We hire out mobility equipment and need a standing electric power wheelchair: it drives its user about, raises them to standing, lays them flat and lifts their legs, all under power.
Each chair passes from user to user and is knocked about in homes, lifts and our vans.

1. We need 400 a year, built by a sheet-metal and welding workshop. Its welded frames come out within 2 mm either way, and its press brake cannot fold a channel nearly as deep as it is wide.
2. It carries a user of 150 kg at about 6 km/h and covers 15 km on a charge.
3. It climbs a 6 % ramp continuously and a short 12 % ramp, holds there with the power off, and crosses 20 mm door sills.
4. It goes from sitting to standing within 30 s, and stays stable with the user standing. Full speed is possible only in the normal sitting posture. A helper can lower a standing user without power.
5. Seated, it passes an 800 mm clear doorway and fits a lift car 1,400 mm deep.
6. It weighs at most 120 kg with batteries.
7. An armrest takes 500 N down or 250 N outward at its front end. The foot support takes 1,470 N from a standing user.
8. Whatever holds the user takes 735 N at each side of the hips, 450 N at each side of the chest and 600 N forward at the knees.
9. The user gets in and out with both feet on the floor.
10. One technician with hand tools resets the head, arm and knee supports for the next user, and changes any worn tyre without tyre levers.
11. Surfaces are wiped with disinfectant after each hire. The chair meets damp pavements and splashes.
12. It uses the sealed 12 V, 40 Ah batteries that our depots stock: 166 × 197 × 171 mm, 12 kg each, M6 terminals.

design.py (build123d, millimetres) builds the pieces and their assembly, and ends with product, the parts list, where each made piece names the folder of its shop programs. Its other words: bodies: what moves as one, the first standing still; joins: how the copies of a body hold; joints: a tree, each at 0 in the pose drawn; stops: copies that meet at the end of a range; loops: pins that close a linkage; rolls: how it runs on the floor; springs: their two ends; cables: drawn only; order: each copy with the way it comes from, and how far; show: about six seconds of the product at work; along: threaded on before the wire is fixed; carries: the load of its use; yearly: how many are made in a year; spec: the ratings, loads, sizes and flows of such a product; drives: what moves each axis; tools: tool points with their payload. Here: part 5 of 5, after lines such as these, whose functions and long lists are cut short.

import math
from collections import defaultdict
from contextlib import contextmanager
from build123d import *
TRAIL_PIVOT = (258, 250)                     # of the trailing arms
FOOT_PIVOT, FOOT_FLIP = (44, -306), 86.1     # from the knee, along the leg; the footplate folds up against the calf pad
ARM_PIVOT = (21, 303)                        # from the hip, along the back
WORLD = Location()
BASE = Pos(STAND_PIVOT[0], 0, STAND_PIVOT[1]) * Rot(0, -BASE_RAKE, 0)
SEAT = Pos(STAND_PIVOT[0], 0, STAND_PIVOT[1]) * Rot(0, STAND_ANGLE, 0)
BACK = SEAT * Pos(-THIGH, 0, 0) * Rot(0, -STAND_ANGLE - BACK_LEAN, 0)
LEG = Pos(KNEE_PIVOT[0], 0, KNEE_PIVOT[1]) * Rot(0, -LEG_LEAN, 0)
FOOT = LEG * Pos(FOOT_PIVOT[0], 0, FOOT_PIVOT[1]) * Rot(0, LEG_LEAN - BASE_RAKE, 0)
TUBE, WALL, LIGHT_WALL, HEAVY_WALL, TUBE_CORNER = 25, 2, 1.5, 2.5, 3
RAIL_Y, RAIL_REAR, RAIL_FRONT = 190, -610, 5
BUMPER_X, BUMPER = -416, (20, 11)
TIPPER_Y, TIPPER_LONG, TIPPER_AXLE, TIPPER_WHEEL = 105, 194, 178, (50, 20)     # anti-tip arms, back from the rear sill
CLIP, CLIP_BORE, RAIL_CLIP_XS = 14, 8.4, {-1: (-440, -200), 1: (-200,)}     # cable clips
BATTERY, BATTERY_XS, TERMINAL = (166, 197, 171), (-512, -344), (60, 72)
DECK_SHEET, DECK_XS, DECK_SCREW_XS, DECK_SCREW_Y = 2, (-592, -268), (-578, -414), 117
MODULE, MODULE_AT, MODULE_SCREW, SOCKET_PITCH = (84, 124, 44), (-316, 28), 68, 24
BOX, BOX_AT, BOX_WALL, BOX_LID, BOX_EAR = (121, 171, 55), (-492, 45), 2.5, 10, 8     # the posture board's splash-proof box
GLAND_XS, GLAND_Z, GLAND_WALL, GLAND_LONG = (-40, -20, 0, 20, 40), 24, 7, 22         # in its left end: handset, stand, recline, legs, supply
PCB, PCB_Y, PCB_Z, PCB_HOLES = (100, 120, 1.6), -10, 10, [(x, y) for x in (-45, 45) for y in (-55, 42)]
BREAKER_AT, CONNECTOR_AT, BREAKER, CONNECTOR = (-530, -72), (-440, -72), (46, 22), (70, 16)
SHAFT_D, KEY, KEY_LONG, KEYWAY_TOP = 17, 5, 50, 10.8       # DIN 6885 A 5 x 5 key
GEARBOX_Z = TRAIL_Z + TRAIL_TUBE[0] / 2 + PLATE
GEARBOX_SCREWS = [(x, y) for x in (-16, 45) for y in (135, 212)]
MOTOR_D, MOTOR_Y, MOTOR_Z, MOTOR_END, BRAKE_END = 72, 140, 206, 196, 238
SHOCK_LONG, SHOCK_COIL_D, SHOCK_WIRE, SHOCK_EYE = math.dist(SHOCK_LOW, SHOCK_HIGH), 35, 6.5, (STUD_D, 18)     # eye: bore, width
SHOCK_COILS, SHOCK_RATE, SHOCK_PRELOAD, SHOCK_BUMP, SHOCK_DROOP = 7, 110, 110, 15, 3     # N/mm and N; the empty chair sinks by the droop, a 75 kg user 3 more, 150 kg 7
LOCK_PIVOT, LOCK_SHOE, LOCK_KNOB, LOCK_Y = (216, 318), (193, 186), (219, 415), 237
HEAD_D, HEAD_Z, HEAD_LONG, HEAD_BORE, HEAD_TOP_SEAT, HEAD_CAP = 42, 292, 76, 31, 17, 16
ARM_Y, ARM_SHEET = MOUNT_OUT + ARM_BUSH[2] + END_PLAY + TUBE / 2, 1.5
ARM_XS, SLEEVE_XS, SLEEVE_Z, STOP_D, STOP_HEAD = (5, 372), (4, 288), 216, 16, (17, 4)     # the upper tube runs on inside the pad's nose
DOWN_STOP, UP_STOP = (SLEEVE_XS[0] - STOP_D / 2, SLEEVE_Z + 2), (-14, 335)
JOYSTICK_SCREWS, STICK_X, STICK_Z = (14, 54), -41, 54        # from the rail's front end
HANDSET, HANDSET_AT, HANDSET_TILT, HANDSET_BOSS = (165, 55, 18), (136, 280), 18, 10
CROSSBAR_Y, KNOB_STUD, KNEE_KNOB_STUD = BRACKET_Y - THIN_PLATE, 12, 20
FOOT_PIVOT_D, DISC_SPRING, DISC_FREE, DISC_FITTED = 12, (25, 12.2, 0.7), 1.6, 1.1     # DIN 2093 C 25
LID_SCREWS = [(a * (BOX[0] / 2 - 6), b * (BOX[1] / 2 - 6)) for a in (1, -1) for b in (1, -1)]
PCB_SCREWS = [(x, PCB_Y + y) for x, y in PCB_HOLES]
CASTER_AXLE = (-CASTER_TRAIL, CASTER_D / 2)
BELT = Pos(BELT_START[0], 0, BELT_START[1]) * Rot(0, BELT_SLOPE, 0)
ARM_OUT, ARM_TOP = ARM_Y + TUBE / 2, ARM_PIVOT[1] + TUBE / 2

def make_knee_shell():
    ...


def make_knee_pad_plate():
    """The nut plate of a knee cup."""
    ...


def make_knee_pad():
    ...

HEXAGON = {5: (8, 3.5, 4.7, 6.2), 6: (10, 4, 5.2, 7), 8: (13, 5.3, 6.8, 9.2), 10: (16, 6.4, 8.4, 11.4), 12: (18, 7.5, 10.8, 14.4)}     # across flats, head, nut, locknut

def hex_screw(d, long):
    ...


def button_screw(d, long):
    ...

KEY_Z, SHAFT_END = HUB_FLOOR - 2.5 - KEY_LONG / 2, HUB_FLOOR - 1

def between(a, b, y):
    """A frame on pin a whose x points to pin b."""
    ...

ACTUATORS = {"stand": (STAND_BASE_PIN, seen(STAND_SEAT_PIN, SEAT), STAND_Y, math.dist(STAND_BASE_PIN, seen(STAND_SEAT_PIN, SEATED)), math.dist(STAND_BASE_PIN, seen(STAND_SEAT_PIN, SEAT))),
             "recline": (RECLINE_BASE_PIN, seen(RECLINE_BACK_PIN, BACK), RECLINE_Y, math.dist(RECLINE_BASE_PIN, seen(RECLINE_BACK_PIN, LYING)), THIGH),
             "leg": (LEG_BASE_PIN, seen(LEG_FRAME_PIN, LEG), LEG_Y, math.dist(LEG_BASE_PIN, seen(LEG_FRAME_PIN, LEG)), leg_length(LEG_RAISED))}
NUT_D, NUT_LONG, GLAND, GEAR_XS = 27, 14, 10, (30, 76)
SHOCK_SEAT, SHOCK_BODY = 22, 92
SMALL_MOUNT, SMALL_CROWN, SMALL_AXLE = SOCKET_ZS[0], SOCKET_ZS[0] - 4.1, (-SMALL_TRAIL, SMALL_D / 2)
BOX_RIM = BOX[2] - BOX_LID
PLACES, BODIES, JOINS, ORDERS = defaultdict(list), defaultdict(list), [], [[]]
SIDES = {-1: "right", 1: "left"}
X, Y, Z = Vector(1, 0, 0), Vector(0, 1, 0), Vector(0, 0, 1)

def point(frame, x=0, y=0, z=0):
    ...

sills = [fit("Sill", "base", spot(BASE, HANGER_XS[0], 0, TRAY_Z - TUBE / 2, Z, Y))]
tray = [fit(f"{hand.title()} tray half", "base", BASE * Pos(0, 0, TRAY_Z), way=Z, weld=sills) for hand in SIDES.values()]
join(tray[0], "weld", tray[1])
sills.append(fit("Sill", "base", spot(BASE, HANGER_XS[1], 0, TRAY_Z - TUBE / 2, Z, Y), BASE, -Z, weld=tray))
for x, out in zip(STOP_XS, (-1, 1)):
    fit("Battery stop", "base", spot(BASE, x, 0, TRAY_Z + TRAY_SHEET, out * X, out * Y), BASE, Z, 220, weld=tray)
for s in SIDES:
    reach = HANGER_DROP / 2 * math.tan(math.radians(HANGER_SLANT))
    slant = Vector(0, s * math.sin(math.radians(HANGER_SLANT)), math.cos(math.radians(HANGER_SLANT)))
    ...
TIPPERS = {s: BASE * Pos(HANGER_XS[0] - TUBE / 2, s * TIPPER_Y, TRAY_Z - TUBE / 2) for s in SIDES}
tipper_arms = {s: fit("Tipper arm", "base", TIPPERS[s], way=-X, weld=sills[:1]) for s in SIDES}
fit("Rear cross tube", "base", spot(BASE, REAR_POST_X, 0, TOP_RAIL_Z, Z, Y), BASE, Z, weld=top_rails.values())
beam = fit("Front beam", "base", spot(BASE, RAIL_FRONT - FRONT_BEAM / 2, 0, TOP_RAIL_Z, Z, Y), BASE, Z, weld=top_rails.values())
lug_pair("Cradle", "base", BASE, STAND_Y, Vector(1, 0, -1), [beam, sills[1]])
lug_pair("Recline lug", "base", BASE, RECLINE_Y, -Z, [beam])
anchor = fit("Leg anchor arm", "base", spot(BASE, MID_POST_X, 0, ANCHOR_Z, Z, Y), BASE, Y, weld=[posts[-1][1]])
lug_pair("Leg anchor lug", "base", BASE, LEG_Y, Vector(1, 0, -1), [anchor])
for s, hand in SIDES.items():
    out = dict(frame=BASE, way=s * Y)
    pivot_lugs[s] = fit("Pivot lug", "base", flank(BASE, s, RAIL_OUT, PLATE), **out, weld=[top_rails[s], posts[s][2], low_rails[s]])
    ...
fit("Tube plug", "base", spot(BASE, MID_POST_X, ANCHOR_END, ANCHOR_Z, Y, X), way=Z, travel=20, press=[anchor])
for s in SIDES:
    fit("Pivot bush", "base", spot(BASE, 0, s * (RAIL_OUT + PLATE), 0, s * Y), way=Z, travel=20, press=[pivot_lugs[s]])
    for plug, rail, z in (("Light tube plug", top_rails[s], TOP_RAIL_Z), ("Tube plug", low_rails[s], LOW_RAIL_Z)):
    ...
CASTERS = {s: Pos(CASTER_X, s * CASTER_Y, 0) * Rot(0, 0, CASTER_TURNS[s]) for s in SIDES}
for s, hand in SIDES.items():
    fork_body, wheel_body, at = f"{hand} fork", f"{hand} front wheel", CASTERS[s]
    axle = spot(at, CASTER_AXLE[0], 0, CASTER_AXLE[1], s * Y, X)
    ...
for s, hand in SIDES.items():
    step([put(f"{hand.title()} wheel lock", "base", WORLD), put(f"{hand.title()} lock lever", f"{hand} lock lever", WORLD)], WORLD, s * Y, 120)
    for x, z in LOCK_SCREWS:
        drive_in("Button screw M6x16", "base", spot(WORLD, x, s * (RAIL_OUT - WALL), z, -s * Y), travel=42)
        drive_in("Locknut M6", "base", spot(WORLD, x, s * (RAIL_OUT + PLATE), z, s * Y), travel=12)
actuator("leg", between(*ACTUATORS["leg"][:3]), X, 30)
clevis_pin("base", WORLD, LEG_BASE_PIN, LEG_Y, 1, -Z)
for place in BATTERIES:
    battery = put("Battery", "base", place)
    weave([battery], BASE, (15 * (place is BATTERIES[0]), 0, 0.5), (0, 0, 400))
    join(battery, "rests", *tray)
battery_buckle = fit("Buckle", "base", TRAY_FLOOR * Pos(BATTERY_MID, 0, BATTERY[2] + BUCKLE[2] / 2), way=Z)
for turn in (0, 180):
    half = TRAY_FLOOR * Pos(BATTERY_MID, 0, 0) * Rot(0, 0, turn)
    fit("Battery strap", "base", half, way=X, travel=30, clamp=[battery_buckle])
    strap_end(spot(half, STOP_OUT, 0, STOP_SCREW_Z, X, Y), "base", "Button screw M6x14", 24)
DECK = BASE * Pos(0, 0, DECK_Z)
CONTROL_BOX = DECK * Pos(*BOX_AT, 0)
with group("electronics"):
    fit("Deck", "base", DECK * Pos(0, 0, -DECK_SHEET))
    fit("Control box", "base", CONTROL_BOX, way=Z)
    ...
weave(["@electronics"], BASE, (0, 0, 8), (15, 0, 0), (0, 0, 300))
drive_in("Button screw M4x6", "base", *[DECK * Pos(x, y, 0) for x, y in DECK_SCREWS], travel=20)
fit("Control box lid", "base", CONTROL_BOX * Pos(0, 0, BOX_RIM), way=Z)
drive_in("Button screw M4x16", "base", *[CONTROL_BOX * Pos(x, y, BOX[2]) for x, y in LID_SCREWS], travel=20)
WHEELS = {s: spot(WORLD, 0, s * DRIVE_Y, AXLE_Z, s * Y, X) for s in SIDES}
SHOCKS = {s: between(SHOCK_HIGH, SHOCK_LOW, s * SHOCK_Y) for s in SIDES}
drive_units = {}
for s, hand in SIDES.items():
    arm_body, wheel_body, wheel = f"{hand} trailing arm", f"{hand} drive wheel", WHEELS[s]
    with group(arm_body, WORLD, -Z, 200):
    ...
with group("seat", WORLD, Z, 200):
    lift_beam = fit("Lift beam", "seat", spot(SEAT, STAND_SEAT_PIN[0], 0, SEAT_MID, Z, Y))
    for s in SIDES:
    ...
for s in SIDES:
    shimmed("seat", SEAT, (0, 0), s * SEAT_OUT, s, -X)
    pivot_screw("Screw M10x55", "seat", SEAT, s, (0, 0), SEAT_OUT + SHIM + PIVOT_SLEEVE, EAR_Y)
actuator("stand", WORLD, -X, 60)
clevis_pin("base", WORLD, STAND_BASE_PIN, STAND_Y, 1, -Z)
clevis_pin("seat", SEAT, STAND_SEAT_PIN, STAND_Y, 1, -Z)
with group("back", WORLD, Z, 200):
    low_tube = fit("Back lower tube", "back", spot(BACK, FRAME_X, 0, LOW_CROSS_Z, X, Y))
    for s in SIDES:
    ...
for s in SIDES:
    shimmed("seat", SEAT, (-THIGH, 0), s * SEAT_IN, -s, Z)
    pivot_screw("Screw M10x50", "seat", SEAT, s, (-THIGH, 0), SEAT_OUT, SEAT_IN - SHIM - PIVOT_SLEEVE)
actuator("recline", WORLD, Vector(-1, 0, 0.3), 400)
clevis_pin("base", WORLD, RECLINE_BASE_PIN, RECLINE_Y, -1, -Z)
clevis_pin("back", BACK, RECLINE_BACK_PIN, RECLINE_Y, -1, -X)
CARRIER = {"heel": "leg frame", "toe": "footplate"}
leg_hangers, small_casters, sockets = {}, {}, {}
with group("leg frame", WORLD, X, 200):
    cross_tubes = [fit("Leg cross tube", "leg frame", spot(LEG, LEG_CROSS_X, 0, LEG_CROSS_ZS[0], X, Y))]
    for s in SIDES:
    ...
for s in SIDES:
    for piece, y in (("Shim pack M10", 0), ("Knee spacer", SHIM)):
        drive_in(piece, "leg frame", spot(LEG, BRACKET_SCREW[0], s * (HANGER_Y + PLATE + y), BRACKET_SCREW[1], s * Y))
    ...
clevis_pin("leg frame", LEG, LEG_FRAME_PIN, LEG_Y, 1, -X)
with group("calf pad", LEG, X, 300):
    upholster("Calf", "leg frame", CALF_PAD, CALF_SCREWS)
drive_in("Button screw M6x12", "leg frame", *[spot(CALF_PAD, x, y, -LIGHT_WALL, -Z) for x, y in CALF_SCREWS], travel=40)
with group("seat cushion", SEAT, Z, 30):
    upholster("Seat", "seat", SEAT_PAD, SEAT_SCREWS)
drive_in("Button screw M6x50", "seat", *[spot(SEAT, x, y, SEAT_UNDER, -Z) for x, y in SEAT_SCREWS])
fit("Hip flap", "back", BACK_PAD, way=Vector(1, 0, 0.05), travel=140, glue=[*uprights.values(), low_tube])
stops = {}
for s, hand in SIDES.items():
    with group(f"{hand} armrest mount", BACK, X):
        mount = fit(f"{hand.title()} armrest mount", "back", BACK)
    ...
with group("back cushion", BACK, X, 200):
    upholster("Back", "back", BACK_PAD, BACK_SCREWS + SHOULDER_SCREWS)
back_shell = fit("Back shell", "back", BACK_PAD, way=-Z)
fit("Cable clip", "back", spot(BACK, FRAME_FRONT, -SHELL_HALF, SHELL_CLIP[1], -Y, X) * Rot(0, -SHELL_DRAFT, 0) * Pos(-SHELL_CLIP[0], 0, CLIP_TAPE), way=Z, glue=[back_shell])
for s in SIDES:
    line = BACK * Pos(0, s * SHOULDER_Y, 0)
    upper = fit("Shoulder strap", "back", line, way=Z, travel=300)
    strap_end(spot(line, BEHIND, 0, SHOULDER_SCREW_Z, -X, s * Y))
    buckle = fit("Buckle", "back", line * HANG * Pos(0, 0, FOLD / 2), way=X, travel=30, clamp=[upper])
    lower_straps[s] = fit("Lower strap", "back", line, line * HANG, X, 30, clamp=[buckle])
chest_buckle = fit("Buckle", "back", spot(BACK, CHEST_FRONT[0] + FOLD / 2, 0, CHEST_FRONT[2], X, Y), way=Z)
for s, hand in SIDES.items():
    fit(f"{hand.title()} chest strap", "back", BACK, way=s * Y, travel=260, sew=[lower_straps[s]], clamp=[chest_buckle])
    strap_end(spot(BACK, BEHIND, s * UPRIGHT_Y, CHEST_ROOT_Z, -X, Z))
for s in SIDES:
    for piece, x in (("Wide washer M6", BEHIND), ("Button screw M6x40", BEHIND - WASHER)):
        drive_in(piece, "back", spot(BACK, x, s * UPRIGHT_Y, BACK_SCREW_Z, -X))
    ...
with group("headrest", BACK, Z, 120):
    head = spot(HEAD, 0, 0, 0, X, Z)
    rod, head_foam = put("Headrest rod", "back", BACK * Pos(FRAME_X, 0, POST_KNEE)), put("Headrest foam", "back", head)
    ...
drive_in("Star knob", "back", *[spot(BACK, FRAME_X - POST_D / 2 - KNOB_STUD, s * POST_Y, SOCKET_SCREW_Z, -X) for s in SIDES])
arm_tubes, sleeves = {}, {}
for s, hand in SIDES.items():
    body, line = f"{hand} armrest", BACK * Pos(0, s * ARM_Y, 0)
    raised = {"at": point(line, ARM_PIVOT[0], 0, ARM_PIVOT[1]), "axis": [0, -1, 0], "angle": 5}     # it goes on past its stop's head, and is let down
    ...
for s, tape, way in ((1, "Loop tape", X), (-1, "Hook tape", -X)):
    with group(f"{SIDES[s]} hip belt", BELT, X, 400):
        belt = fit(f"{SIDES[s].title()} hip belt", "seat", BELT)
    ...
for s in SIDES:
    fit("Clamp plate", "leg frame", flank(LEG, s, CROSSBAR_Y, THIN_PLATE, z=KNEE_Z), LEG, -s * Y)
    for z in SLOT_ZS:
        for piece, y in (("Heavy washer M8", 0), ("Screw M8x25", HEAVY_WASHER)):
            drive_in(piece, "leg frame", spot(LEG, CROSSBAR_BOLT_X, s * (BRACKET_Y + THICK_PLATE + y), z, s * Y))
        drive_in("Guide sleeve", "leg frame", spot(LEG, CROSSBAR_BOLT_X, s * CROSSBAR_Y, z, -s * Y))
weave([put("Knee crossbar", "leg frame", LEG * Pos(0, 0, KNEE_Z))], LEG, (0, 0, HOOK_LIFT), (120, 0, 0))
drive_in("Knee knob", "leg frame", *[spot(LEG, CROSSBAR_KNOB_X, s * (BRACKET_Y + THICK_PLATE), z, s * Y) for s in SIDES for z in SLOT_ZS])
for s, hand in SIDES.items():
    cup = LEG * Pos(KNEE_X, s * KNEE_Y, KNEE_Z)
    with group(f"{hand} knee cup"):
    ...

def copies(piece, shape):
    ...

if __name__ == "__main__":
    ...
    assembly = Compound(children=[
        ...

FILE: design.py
        *copies("Knee shell", make_knee_shell()),  # Knee shell
        *copies("Knee pad plate", make_knee_pad_plate()),  # Knee pad plate
        *copies("Button screw M5x6", button_screw(5, 6)),  # Button screw M5x6
        *copies("Knee pad", make_knee_pad()),  # Knee pad
        *copies("Screw M5x12", hex_screw(5, 12)),  # Screw M5x12
    ])

# ================================================================ the product
BLACK, BRIGHT, UPHOLSTERY, WEBBING_BLACK = "#101112 paint", "zinc steel", "#2b2726 plastic", "#202021 plastic"
S235, S355 = "mild steel S235", "structural steel S355"
MADE = {
    (S235, BLACK): ["Battery stop", "Rear cross tube", "Trailing lug", "Trailing stub", "Side plate", "Front stay", "Right rear stay", "Left rear stay", "Head tube", "Caster guard", "Stem collar", "Tail cap",
                    "Seat cross tube", "Lift lug", "Knee ear", "Seat foot", "Headrest socket", "Leg lug", "Leg anchor lug", "Caster socket", "Foot sleeve", "Foot cross tube", "Foot rib",
                    "Handle post", "Handle tube", "Armrest post", "Rail sleeve", "Grab loop", "Slide rail", "End socket", "Cradle", "Recline lug"],
    (S355, BLACK): ["Sill", "Hanger", "Lower rail", "Post", "Shock post", "Top rail", "Front beam", "Tipper arm", "Tipper axle", "Pivot lug", "Caster web", "Fork", "Leg anchor arm", "Upper shock stud",
                    "Lower shock stud", "Trailing arm", "Trailing boss", "Motor plate", "Shock lug", "Lift beam", "Seat tube", "Seat sleeve", "Right belt bracket", "Left belt bracket", "Back lower tube",
                    "Upright", "Back top tube", "Recline crank", "Armrest plate", "Handset plate", "Armrest tube", "Hip plate", "Armrest stub", "Leg cross tube", "Leg hanger", "Foot frame", "Footplate", "Knee crossbar",
                    "Knee bracket"],
    ("steel DC01", BLACK): ["Right tray half", "Left tray half"],
    ("aluminium 5052-H32", BLACK): ["Knee shell"],
    (S235, BRIGHT): ["Armrest stop", "Knee pad plate", "Belt bar", "Strap bar"],
    (S355, BRIGHT): ["Right armrest mount", "Left armrest mount", "Armrest pin", "Clamp plate"],
    ("steel C45", "chrome"): ["Headrest rod"],
    ("steel C45", BRIGHT): ["Pivot sleeve", "Trailing sleeve", "Footplate sleeve"],
    ("alloy steel 42CrMo4", BRIGHT): ["Stem", "Clevis pin"],
    ("free-cutting steel 11SMnPb30", BRIGHT): ["Stem spacer", "Hub spacer", "Axle spacer", "Knee spacer", "Guide sleeve", "Footplate stop"],
    ("stainless steel 304", "chrome"): ["Fender"],
    ("phosphor bronze", "bronze"): ["Pivot bush", "Trailing bush", "Armrest bush"],
    ("aluminium A356", "aluminium"): ["Rim"],
    ("aluminium 6061-T6", BLACK): ["Hub", "Handle spacer", "Pad angle"],
    ("aluminium 6061-T6", "aluminium"): ["Rim flange"],
    ("aluminium 5052-H32", "aluminium"): ["Deck"],
    ("ABS", UPHOLSTERY): ["Back shell"],
    ("plywood", "plywood"): ["Seat board", "Back board", "Calf board"],
    ("foam", UPHOLSTERY): ["Seat foam", "Back foam", "Calf foam", "Headrest foam", "Knee pad"],
    ("foam", "#3a3b3d plastic"): ["Armrest pad"],
    ("leather", UPHOLSTERY): ["Seat cover", "Back cover", "Calf cover", "Headrest face", "Headrest band", "Headrest back", "Hip flap"],
    ("fabric", WEBBING_BLACK): ["Right hip belt", "Left hip belt", "Right chest strap", "Left chest strap", "Shoulder strap", "Lower strap", "Battery strap"],
    ("rubber", "black rubber"): ["Foot mat"],
    ("FR4", "green plastic"): ["Posture board"],
}


def thread(d, pitch, start, end, male=False):
    return {"male": male, "d": d, "pitch": pitch, "from": list(start), "to": list(end)}


def unit(name, material, finish, grams, *threads):
    return {"bought": name, "material": material, "finish": finish, "grams": grams, **({"threads": list(threads)} if threads else {})}


def actuator_name(name, amperes, newtons):
    stroke = ACTUATORS[name][4] - ACTUATORS[name][3]
    return f"linear actuator 24 V {amperes} A, {newtons} N, {stroke:.0f} mm stroke, self-locking lead screw, limit switches, overload cut-off, end-of-stroke signal contact, keyed plug"


GEARMOTOR = "DC motor 24 V 250 W with 32:1 right-angle gearbox, 80 N m peak, 24 V 7 W 2.9 N m spring brake and freewheel lever"
STAND_UNIT, RECLINE_UNIT, LEG_UNIT = actuator_name("stand", 5, 6000) + ", manual lowering", actuator_name("recline", 4, 4000), actuator_name("leg", 4, 3000)
SHOCK_UNIT = f"coil-over shock absorber {SHOCK_LONG + SHOCK_DROOP:.0f} mm, 12 mm eyes, {SHOCK_RATE} N/mm, preloaded to {SHOCK_PRELOAD} N, {SHOCK_BUMP + SHOCK_DROOP} mm to its bump rubber"
LOCK_UNIT, SMALL_UNIT = "wheelchair wheel lock, over-centre brake", "swivel caster 75 x 24, M10 stem, 100 kg"
WHEEL_UNIT, JOYSTICK_UNIT = "wheelchair caster wheel 10 x 3 with foam-filled tyre", "wheelchair joystick module 24 V, Hall sensor, with on-off key and charging socket"
STANDARD = {"Screw": "ISO4017", "Button screw": "ISO7380", "Cap screw": "ISO4762", "Tapping screw": "TAPPING", "Locknut": "ISO7040", "Washer": "ISO7089"}
BOUGHT = {
    **{piece: {"bought": f"{STANDARD[kind]} {size}"} for piece in PLACES for kind, _, size in [piece.rpartition(" ")] if kind in STANDARD},
    "Screw M3x6": {"bought": "ISO7045 M3x6"}, "Cable gland": {"bought": "GLAND M12"}, "E-clip": {"bought": "DIN6799 8"},
    "Button screw M5x6": {"bought": "ISO7380 M5x6", "finish": BRIGHT}, "Clinch nut": {"bought": "CLINCH M4"},
    "Dome nut": {"bought": "DIN1587 M6", "finish": "brass"}, "Bumper": {"bought": "FOOT %dx%d" % BUMPER},
    **{f"{name} bearing {part} ring": {"bought": f"BEARING {size}"} for name, size in (("Stem", 6202), ("Wheel", 6000)) for part in ("inner", "outer")},
    **{f"Wide washer M{d}": unit(f"DIN 9021 washer M{d}", "steel", BRIGHT, grams) for d, grams in ((6, 2.8), (10, 12))},
    "Heavy washer M8": unit("DIN 6340 hardened washer M8", "alloy steel 42CrMo4", "blackened steel", 11),
    "Hardened washer M12": unit("EN 14399-6 hardened washer M12, 300 HV", "steel C45", BRIGHT, 7.5),
    **{f"Shim pack M{d}": unit(f"hardened shim washers {d}.2 x {2 * d} x 0.5, four as drawn", "steel", "steel", grams) for d, grams in ((8, 2.3), (10, 3.6))},
    "Disc spring": unit(f"disc spring DIN 2093 C 25 x 12.2 x 0.7, {DISC_FREE} high when free", "spring steel", "blackened steel", 2),
    "Socket cap": unit("domed rubber plug for 25 x 3 round tube", "rubber", "black rubber", 3),
    **{f"{hand} belt binding": unit(f"sew-on binding tape 10 mm, {long} long", "fabric", WEBBING_BLACK, grams) for hand, long, grams in (("Left", 300, 2), ("Right", 740, 4))},
    "Key": unit(f"parallel key DIN 6885 A 5 x 5 x {KEY_LONG}", "steel", "steel", 10),
    "Weld nut": unit("weld nut DIN 929 M6", S235, BLACK, 3, thread(6, 1, (0, 0, 0), (0, 0, HEXAGON[6][2]))),
    "Tee nut": unit("pronged tee nut M6 x 8", "steel", BRIGHT, 4, thread(6, 1, (0, 0, -8), (0, 0, 1.3))),
    **{piece: unit(f"star knob 30 with steel stud M6 x {long}", "steel", "black plastic", grams, thread(6, 1, (0, 0, 0), (0, 0, -long), True))
       for piece, long, grams in (("Star knob", KNOB_STUD, 12), ("Knee knob", KNEE_KNOB_STUD, 14))},
    "Tube plug": unit("ribbed tube plug 25 x 25 x 2", "HDPE", "black plastic", 3), "Light tube plug": unit("ribbed tube plug 25 x 25 x 1.5", "HDPE", "black plastic", 3),
    "Seat tube plug": unit("ribbed tube plug 40 x 20 x 2", "HDPE", "black plastic", 4),
    "Foot tube plug": unit("ribbed tube plug 20 x 20 x 1.5", "HDPE", "black plastic", 2),
    "Cable clip": unit("self-adhesive cable clip, 5 to 8 mm", "PA6", "black plastic", 2),
    "Tipper wheel": unit("anti-tip wheel %d x %d, bore 12" % TIPPER_WHEEL, "TPU", "black plastic", 40),
    "Head tube cap": unit("rubber dust cap for a 35 bearing seat", "rubber", "black rubber", 12),

    "Control box": unit("IP65 flanged box 171 x 121 x 55 with brass inserts and five M12 entries", "ABS", "#2c2d30 plastic", 175,
                        *[thread(3, 0.5, (x, y, PCB_Z), (x, y, 3)) for x, y in PCB_SCREWS], *[thread(4, 0.7, (x, y, BOX_RIM), (x, y, BOX_RIM - 9)) for x, y in LID_SCREWS],
                        *[thread(12, 1.5, (x, BOX[1] / 2, GLAND_Z), (x, BOX[1] / 2 - GLAND_WALL, GLAND_Z)) for x in GLAND_XS]),
    "Control box lid": unit("lid of the IP65 box, with its gasket", "ABS", "#2c2d30 plastic", 70),
    "Buckle": unit("side-release buckle for 50 mm webbing, adjustable at both ends, 1.5 kN", "acetal (POM)", "black plastic", 26),
    **{f"{kind} tape": unit(f"sew-on {kind.lower()} tape 100 mm, 255 long", "fabric", WEBBING_BLACK, 9) for kind in ("Hook", "Loop")},
    "Grip": unit("handle grip for 22 mm tube", "rubber", "black rubber", 30),
    "Reflector": unit("self-adhesive amber reflector 88 x 32", "acrylic", "#f39a12 plastic", 15),
    "Drive tyre": unit("tyre 3.00-8 with tube", "rubber", "#252526 rubber", 1490), "Tyre valve": unit("angled valve of the 3.00-8 tube, with cap", "rubber", "black rubber", 10),
    "Caster tyre": unit(WHEEL_UNIT, "rubber", "#2e2e2c rubber", 900), "Caster hub": unit(WHEEL_UNIT, "aluminium", "aluminium", 350),
    **{f"{hand.title()} gearmotor": unit(GEARMOTOR, "aluminium", BLACK, 4800, *[thread(8, 1.25, (x, s * y, GEARBOX_Z), (x, s * y, GEARBOX_Z + 18)) for x, y in GEARBOX_SCREWS]) for s, hand in SIDES.items()},
    "Output shaft": unit(GEARMOTOR, "steel", "steel", 300, thread(8, 1.25, (0, 0, SHAFT_END), (0, 0, SHAFT_END - 19))),
    "Stand actuator": unit(STAND_UNIT, "aluminium", "#1c1d20 plastic", 1800), "Stand rod": unit(STAND_UNIT, "steel", "chrome", 300),
    "Recline actuator": unit(RECLINE_UNIT, "aluminium", "#1c1d20 plastic", 1500), "Recline rod": unit(RECLINE_UNIT, "steel", "chrome", 300),
    "Leg actuator": unit(LEG_UNIT, "aluminium", "#1c1d20 plastic", 900), "Leg barrel": unit(LEG_UNIT, "aluminium", "aluminium", 300), "Leg rod": unit(LEG_UNIT, "steel", "chrome", 350),
    "Shock body": unit(SHOCK_UNIT, "steel", BLACK, 170), "Shock rod": unit(SHOCK_UNIT, "steel", BLACK, 90), "Shock spring": unit(SHOCK_UNIT, "spring steel", BLACK, 210),
    **{f"{hand.title()} {part}": unit(f"{hand} {LOCK_UNIT}", "steel", BLACK, 150) for hand in SIDES.values() for part in ("wheel lock", "lock lever")},
    "Small caster stem": unit(SMALL_UNIT, "steel", BLACK, 35, thread(10, 1.5, (0, 0, SMALL_MOUNT), (0, 0, SMALL_MOUNT + 16), True)),
    "Small caster fork": unit(SMALL_UNIT, "steel", BLACK, 90), "Small caster wheel": unit(SMALL_UNIT, "TPU", "#a9a7a2 plastic", 75),
    "Battery": unit("sealed lead-acid battery 12 V 40 Ah", "ABS", "#c9c9c7 plastic", 12000),
    "Power module": unit("wheelchair power module 24 V, 2 x 50 A, with brake outputs", "aluminium", "aluminium", 600),
    "Breaker": unit("resettable thermal circuit breaker 50 A", "PA6", "black plastic", 40), "Supply connector": unit("two-pole battery connector 50 A, mated pair", "PC", "#c0281e plastic", 60),
    "Joystick housing": unit(JOYSTICK_UNIT, "ABS", "#77797d plastic", 380, *[thread(5, 0.8, (-x, 0, 0), (-x, 0, 12)) for x in JOYSTICK_SCREWS]), "Joystick lever": unit(JOYSTICK_UNIT, "rubber", "black rubber", 40),
    "Handset": unit("wired handset 24 V with 8 push keys, spring clip and coiled lead", "ABS", "#2c2d30 plastic", 150),
}


def hinge(name, on, moves, at, axis=(0, 1, 0), **words):
    return {"name": name, "type": "hinge", "on": on, "moves": moves, "at": list(at), "axis": list(axis), **words}


def aim(frame, way):
    return [round(v, 6) for v in (frame * Pos(way)).position - frame.position]


def strut(name, frame, long, case, rod, on, travel, **words):
    """The pin, the slide and the closing pin of an actuator or shock."""
    JOINTS.append(hinge(f"{case} pin", "base", case, point(frame)))
    JOINTS.append({"name": name, "type": "slide", "on": case, "moves": rod, "at": point(frame, long / 2), "axis": aim(frame, X), "range": [round(v, 2) for v in travel], **words})
    LOOPS.append({"between": [rod, on], "at": point(frame, long), "axis": [0, 1, 0]})


STROKES = {name: (short - math.dist(a, b), long - math.dist(a, b)) for name, (a, b, y, short, long) in ACTUATORS.items()}
STANDING = {"stand": 0, "recline": 0, "leg lift": 0}
SITTING = {**STANDING, "stand": round(STROKES["stand"][0], 2)}
LYING_FLAT = {**SITTING, "recline": round(STROKES["recline"][0], 2), "leg lift": round(STROKES["leg"][1], 2)}
ARM_FLIP = math.degrees(math.atan2(UP_STOP[1] - ARM_PIVOT[1], UP_STOP[0] - ARM_PIVOT[0]) - math.asin((TUBE + STOP_D) / 2 / math.dist(UP_STOP, ARM_PIVOT)))
LOCK_SWING, STICK_TILT = 8, 15
JOINTS = [hinge("seat pivot", "base", "seat", point(SEAT)), hinge("hip pivot", "seat", "back", point(BACK)), hinge("knee pivot", "seat", "leg frame", point(LEG))]
LOOPS, STOPS = [], []
for name, joint, on in (("stand", "stand", "seat"), ("recline", "recline", "back"), ("leg", "leg lift", "leg frame")):
    a, b, y, *_ = ACTUATORS[name]
    strut(joint, between(a, b, y), math.dist(a, b), f"{name} actuator", f"{name} rod", on, STROKES[name], after={other: at for other, at in SITTING.items() if other != joint})
for k, (s, hand) in enumerate(SIDES.items(), 1):
    JOINTS += [hinge(f"{hand} suspension", "base", f"{hand} trailing arm", (TRAIL_PIVOT[0], s * RAIL_Y, TRAIL_PIVOT[1])),
               hinge(f"{hand} drive", f"{hand} trailing arm", f"{hand} drive wheel", point(WHEELS[s])),
               hinge(f"{hand} swivel", "base", f"{hand} fork", point(CASTERS[s], z=HEAD_Z), (0, 0, 1)),
               hinge(f"{hand} front axle", f"{hand} fork", f"{hand} front wheel", point(CASTERS[s], CASTER_AXLE[0], 0, CASTER_AXLE[1]), aim(CASTERS[s], Y)),
               hinge(f"{hand} armrest", "back", f"{hand} armrest", point(BACK, ARM_PIVOT[0], s * ARM_Y, ARM_PIVOT[1]), (0, -1, 0), range=[0, round(ARM_FLIP, 1)]),
               hinge(f"{hand} wheel lock", "base", f"{hand} lock lever", (LOCK_PIVOT[0], s * LOCK_Y, LOCK_PIVOT[1]), range=[0, LOCK_SWING], holds_by=[f"{hand.title()} wheel lock-1", f"{hand.title()} lock lever-1"])]
    JOINTS.append(hinge(f"{hand} anti-tip axle", "base", f"{hand} anti-tip wheel", point(TIPPERS[s], -TIPPER_AXLE)))
    strut(f"{hand} shock", SHOCKS[s], SHOCK_LONG, f"{hand} shock", f"{hand} shock rod", f"{hand} trailing arm", (-SHOCK_BUMP, SHOCK_DROOP))
    STOPS += [{"joint": f"{hand} armrest", "at": 0, "between": [sleeves[s], stops[s][0]]}, {"joint": f"{hand} armrest", "at": round(ARM_FLIP, 1), "between": [arm_tubes[s], stops[s][1]]}]
JOINTS.append(hinge("footplate", "leg frame", "footplate", point(FOOT), (0, -1, 0), range=[0, FOOT_FLIP], holds_by=["Disc spring-1", leg_hangers[-1]]))
STOPS += [{"joint": "footplate", "at": 0, "between": [foot_frame, "Footplate stop-1"]}, {"joint": "footplate", "at": FOOT_FLIP, "between": ["Foot mat-1", "Calf cover-1"]}]
for (end, s), place in small_casters.items():
    name = f"{SIDES[s]} {end}"
    JOINTS += [hinge(f"{name} swivel", CARRIER[end], f"{name} fork", point(place, z=SMALL_CROWN), (0, 0, 1), after=SITTING),
               hinge(f"{name} axle", f"{name} fork", f"{name} wheel", point(place, SMALL_AXLE[0], 0, SMALL_AXLE[1]), aim(place, Y))]
JOINTS.append({**hinge("joystick", "right armrest", "joystick", point(JOYSTICK, STICK_X, 0, STICK_Z), aim(JOYSTICK, Z)), "type": "ball",
               "range": {"tilt": [-STICK_TILT, STICK_TILT], "lean": [-STICK_TILT, STICK_TILT], "turn": [-5, 5]}, "holds_by": ["Joystick housing-1", "Joystick lever-1"]})


def run(body, frame, *points):
    return [(body, (frame * Pos(p)).position) for p in points]


def cable(d, finish, *runs):
    stations = [station for stations in runs for station in stations]
    ways = [(b[1] - a[1]).normalized() for a, b in zip(stations, stations[1:])]
    return {"d": d, "finish": finish, "through": [[body, [round(v, 2) for v in at], [round(v, 3) for v in (a + b).normalized()]] for (body, at), a, b in zip(stations, ways[:1] + ways, ways + ways[-1:])]}


def on_deck(*points):
    return run("base", DECK, *points)


def on_actuator(name, *points):
    return run(f"{name} actuator", between(*ACTUATORS[name][:3]), *points)


def from_board(gland, z=None):
    """From the board's terminals out through a gland; with z, on forward along the left side at that height."""
    x, edge, out = GLAND_XS[gland], PCB_Y + PCB[1] / 2, BOX[1] / 2 + GLAND_LONG
    end = x + 4 * (gland > 0)                              # the power terminals stand beside the signal terminals
    way = [(end, edge - 1, PCB_Z + 6), (end, edge + 6, PCB_Z + 7), (x, edge + 22, GLAND_Z), (x, edge + 27, GLAND_Z), (x, out - 3, GLAND_Z), (x, out + 1, GLAND_Z)]
    return run("base", CONTROL_BOX, *way, *([(x + 6, out + 13, (3 * GLAND_Z + z) / 4), (x + 26, out + 18, z), (120, out + 18, z), (180, out + 16, z)] if z else []))


def from_module(socket):
    x, y = MODULE_AT[0] - MODULE[0] / 2 - 8, MODULE_AT[1] + (socket - 2) * SOCKET_PITCH
    return on_deck((x, y, 18), (x - 5, y, 18))


def coiled(start, end, turns, radius):
    """Four points a turn of a coil that lies in a plane y = constant."""
    start, way = Vector(start), Vector(end) - Vector(start)
    return [start + way * k / (4 * turns) + (Y * radius).rotate(Axis((0, 0, 0), way), 90 * k) for k in range(4 * turns + 1)]


def through_clip(body, number, way=1):
    return run(body, PLACES["Cable clip"][number - 1], *[(way * x, 0, CLIP / 2) for x in (-CLIP, CLIP)])


def round_deck(y):
    """A battery lead turns up round the deck's rear edge."""
    return on_deck((DECK_XS[0] + 6, y, -16), (DECK_XS[0] - 13, y, 3), (DECK_XS[0] + 6, y, 22))


REAR_POLE_X, FRONT_POLE_X, POLE_Y = BATTERY_XS[0] - TERMINAL[0], BATTERY_XS[1] + TERMINAL[0], TERMINAL[1]
BREAKER_XS, CONNECTOR_XS = ([at[0] + s * size[0] / 2 for s in (-1, 1)] for at, size in ((BREAKER_AT, BREAKER), (CONNECTOR_AT, CONNECTOR)))
RED, SHEATH = "#b3261c plastic", "black rubber"
# Electrics
# 24 V rail: two 12 V 40 Ah batteries in series, 50 A breaker, red connector, power module; 6 mm2 leads.
# Drive motors: one 50 A bridge of the power module each; their brakes: its 24 V 0.3 A outputs; one four-core cable a side.
# Joystick: 24 V 0.2 A and bus from the power module. Its on-off key is the stop: the bridges open and both brakes fall in. It takes the charger's 5 A.
# 24 V accessory rail: 15 A from the power module, dead when that is off, to the posture board in its closed box.
# Stand (5 A), recline and leg actuators (4 A): four force-guided 8 A relays with two changeover contacts, two suppressor diodes and a fuse each; four-core cables with a plug keyed to each actuator.
# Each motor lead gets its 24 V through two changeover relays in series, which only its own key pulls in, and either of which lays the lead on minus as it drops out.
# So with a make contact welded nothing moves unasked, and keys and interlock work as before; but the relay's second contact then stays open, and the chair creeps. Limit switches and overload cut-offs lie in the actuators' own circuits.
# Their signal contacts close at home: the seat rises only with the back up and the legs down, and these move out only with the seat down.
# Only with all three at home, and the second contacts of all twelve relays closed, does a signal relay close two cores of the accessory cable; while these are open the power module creeps, at 1 km/h and 0.3 m/s2.
# Handset: eight cores to the posture board; each key feeds one pair of coils while it is held, and either reset key feeds three pairs. Its coil draws out to 700.
# The joystick's cable hangs in a loop of 170 under the armrest's pivot; with the armrest up it needs 155.
CABLES = [
    cable(6, SHEATH, on_deck((REAR_POLE_X + 9, POLE_Y, -16), (FRONT_POLE_X - 9, POLE_Y, -16))),
    cable(6, RED, on_deck((REAR_POLE_X - 9, -POLE_Y, -16)), round_deck(-POLE_Y), on_deck((BREAKER_XS[0] - 6, -POLE_Y, 16), (BREAKER_XS[0], -POLE_Y, 16))),
    cable(6, RED, on_deck((BREAKER_XS[1], -78, 9), (CONNECTOR_XS[0], -78, 9))),
    cable(6, SHEATH, on_deck((FRONT_POLE_X - 9, -POLE_Y, -16), (-305, -POLE_Y, -16), (-370, -50, -16), (-470, -50, -16), (-570, -50, -16)), round_deck(-50),
          on_deck((-566, -50, 19), (-520, -51, 16), (CONNECTOR_XS[0] - 6, -65, 9), (CONNECTOR_XS[0], -65, 9))),
    cable(9, SHEATH, from_module(1), on_deck((-388, -3, 15), (-396, -26, 9), (-392, -56, 7), (-398, -70, 8), (CONNECTOR_XS[1], -72, 9))),
    cable(8, SHEATH, from_module(0), on_deck((-379, -29, 14), (-381, -60, 8), (-386, -104, 12), (-390, -146, -2)), run("right trailing arm", WORLD, (150, -MOTOR_Y, MOTOR_Z + 50), (150, -MOTOR_Y, MOTOR_Z + MOTOR_D / 2))),
    cable(8, SHEATH, from_module(4), on_deck((-392, 92, 18), (-396, 118, 16), (-388, 148, -12)), run("left trailing arm", WORLD, (150, MOTOR_Y, MOTOR_Z + 50), (150, MOTOR_Y, MOTOR_Z + MOTOR_D / 2))),
    cable(6, SHEATH, from_board(4), on_deck((-447, 164, 24), (-433, 170, 25), (-416, 160, 27), (-408, 122, 30), (-400, 70, 26)), from_module(3)[::-1]),
    cable(6, SHEATH, from_board(1, 10), on_deck((-230, 135, 4), (-180, 95, -70)), on_actuator("stand", (53, 48, 45), (53, 30, 45))),
    cable(6, SHEATH, from_board(2, 17), on_deck((-270, 144, 12), (-260, 110, 0), (-262, 60, -4), (-262, -20, -4), (-261, -76, -4), (-240, -97, -8), (-180, -97.5, -8), (-110, -97.5, -6)),
          on_actuator("recline", (0, -30, 30), (20, -22, 20), (GEAR_XS[0], -22, 20))),
    cable(6, SHEATH, from_board(3, 34), on_deck((-272, 150, 26), (-262, 116, 9), (-264, 60, 5), (-264, -20, 5), (-264, -74, 3)), on_actuator("leg", (53, 32, 20), (53, 22, 25))),
    cable(8, SHEATH, from_module(2), on_deck((-396, 18, 22), (-408, -20, 22), (-412, -60, 21), (-428, -104, 28), (-474, -134, 58)), through_clip("base", 1), through_clip("base", 2),
          run("base", BASE, (-110, -168, -38), (-68, -164, -40)),
          run("seat", SEAT, (-62, -164, -22)), through_clip("seat", 4, -1), through_clip("seat", 5, -1), run("seat", SEAT, (-288, -174, -15), (-310, -190, -22), (-332, -206, -15), (-360, -207, 8)),
          through_clip("seat", 8, -1), run("seat", SEAT, (-448, -215, 11), (-480, -217, -2), (-510, -218, -40)),
          run("back", BACK, (-76, -213, 70), (-68, -220, 146), (-46, -248, 168), (-26, -252, 200)), through_clip("back", 10), run("back", BACK, (-10, -256, 282), (2, -276, 268), (14, -284, 240)),
          run("right armrest", BACK, (40, -282, 228), (62, -272, 244)), through_clip("right armrest", 12), through_clip("right armrest", 13),
          run("right armrest", BACK, (240, -249, 253), (260, -237, 242), (286, -237, 236), (320, -252, 235)), run("right armrest", JOYSTICK, (-84, 0, 10), (-66, 0, 10))),
    cable(4, "#4a4a4c plastic", from_board(0, 44), through_clip("base", 3), run("base", BASE, (-110, 166, -38), (-68, 158, -40)),
          run("seat", SEAT, (-62, 154, -22)), through_clip("seat", 6, -1), run("seat", SEAT, (-175, 125, 4), (-215, 0, 18), (-255, -150, 17)), through_clip("seat", 7, -1),
          run("seat", SEAT, (-326, -173, 6), (-338, -176, -13), (-348, -190, -20), (-360, -205, -15), (-376, -207, -5)), through_clip("seat", 9, -1), run("seat", SEAT, (-448, -212, -4), (-476, -213, -10), (-498, -208, -48)),
          run("back", BACK, (-87, -208, 70), (-80, -212, 146), (-70, -231, 182)), through_clip("back", 11),
          run("back", BACK, (-6, -244, 178), (32, -258, 138), (72, -266, 98), *coiled((90, -266, 84), (227, -266, -6), 21, 5.5), (234, -266, 12), (226, -274, 70)),
          run("right armrest", HANDSET_PLACE, (0, -HANDSET[0] / 2 - 60, HANDSET[2] / 2), (0, -HANDSET[0] / 2 - 22, HANDSET[2] / 2))),
]

product = {
    "name": "Standing power wheelchair",
    "yearly": 400,
    "pieces": {**{piece: {"folder": piece.lower().replace(" ", "_"), "material": material, "finish": finish} for (material, finish), pieces in MADE.items() for piece in pieces}, **BOUGHT},
    "bodies": dict(BODIES),
    "joins": JOINS,
    "joints": JOINTS,
    "loops": LOOPS,
    "stops": STOPS,
    "springs": [{"copy": f"Shock spring-{k}", "from": [f"{hand} shock", point(SHOCKS[s], SHOCK_SEAT)], "to": [f"{hand} shock rod", point(SHOCKS[s], SHOCK_LONG - SHOCK_SEAT)]} for k, (s, hand) in enumerate(SIDES.items(), 1)],
    "drives": [*[{"joint": f"{hand} drive", "by": drive_units[s], "rated": 22, "peak": 80, "speed": 530, "brake": True} for s, hand in SIDES.items()],
               {"joint": "stand", "by": ["Stand actuator-1", "Stand rod-1"], "rated": 6000, "peak": 6000, "speed": 7.5, "brake": True},
               {"joint": "recline", "by": ["Recline actuator-1", "Recline rod-1"], "rated": 4000, "peak": 4000, "speed": 7, "brake": True},
               {"joint": "leg lift", "by": ["Leg actuator-1", "Leg rod-1"], "rated": 3000, "peak": 3000, "speed": 9, "brake": True}],
    "tools": [{"on": "Seat board-1", "at": point(SEAT, -300, 0, 100), "payload_kg": 150}],
    "rolls": {"along": [1, 0, 0], "wheels": [[f"{hand} drive", f"Drive tyre-{k}"] for k, hand in enumerate(SIDES.values(), 1)] + [[f"{hand} front axle", f"Caster tyre-{k}"] for k, hand in enumerate(SIDES.values(), 1)]},
    "cables": CABLES,
    "order": ORDERS[0],
    "show": [{"move": SITTING, "seconds": 2}, {"move": {**SITTING, "roll": 500}, "seconds": 1.5}, {"move": LYING_FLAT, "seconds": 1.5}, {"move": SITTING, "seconds": 1.5},
             {"move": {**SITTING, "footplate": FOOT_FLIP}, "seconds": 0.7}, {"move": {**SITTING, "footplate": 0}, "seconds": 0.7}, {"move": {**SITTING, "roll": 0}, "seconds": 1}, {"move": STANDING, "seconds": 2}],
    "carries": [{"on": ["Foot mat-1"], "newtons": 1470}],
    "spec": {"grams": 108000, "volts": 24, "watts": 500, "size": [1220, 650, 1800],
             "loads": [{"on": "Armrest tube-1", "newtons": 500, "way": [0, 0, -1], "at": point(BACK, ARM_XS[1], -ARM_Y, ARM_TOP)},
                       {"on": "Armrest tube-2", "newtons": 250, "way": [0, 1, 0], "at": point(BACK, ARM_XS[1], ARM_Y, ARM_PIVOT[1])},
                       {"on": "Belt bar-1", "newtons": 735, "way": aim(BELT, X)},
                       {"on": "Strap bar-5", "newtons": 450, "way": [0, -1, 0]},
                       {"on": "Knee crossbar-1", "newtons": 600, "way": [1, 0, 0]}]},
}
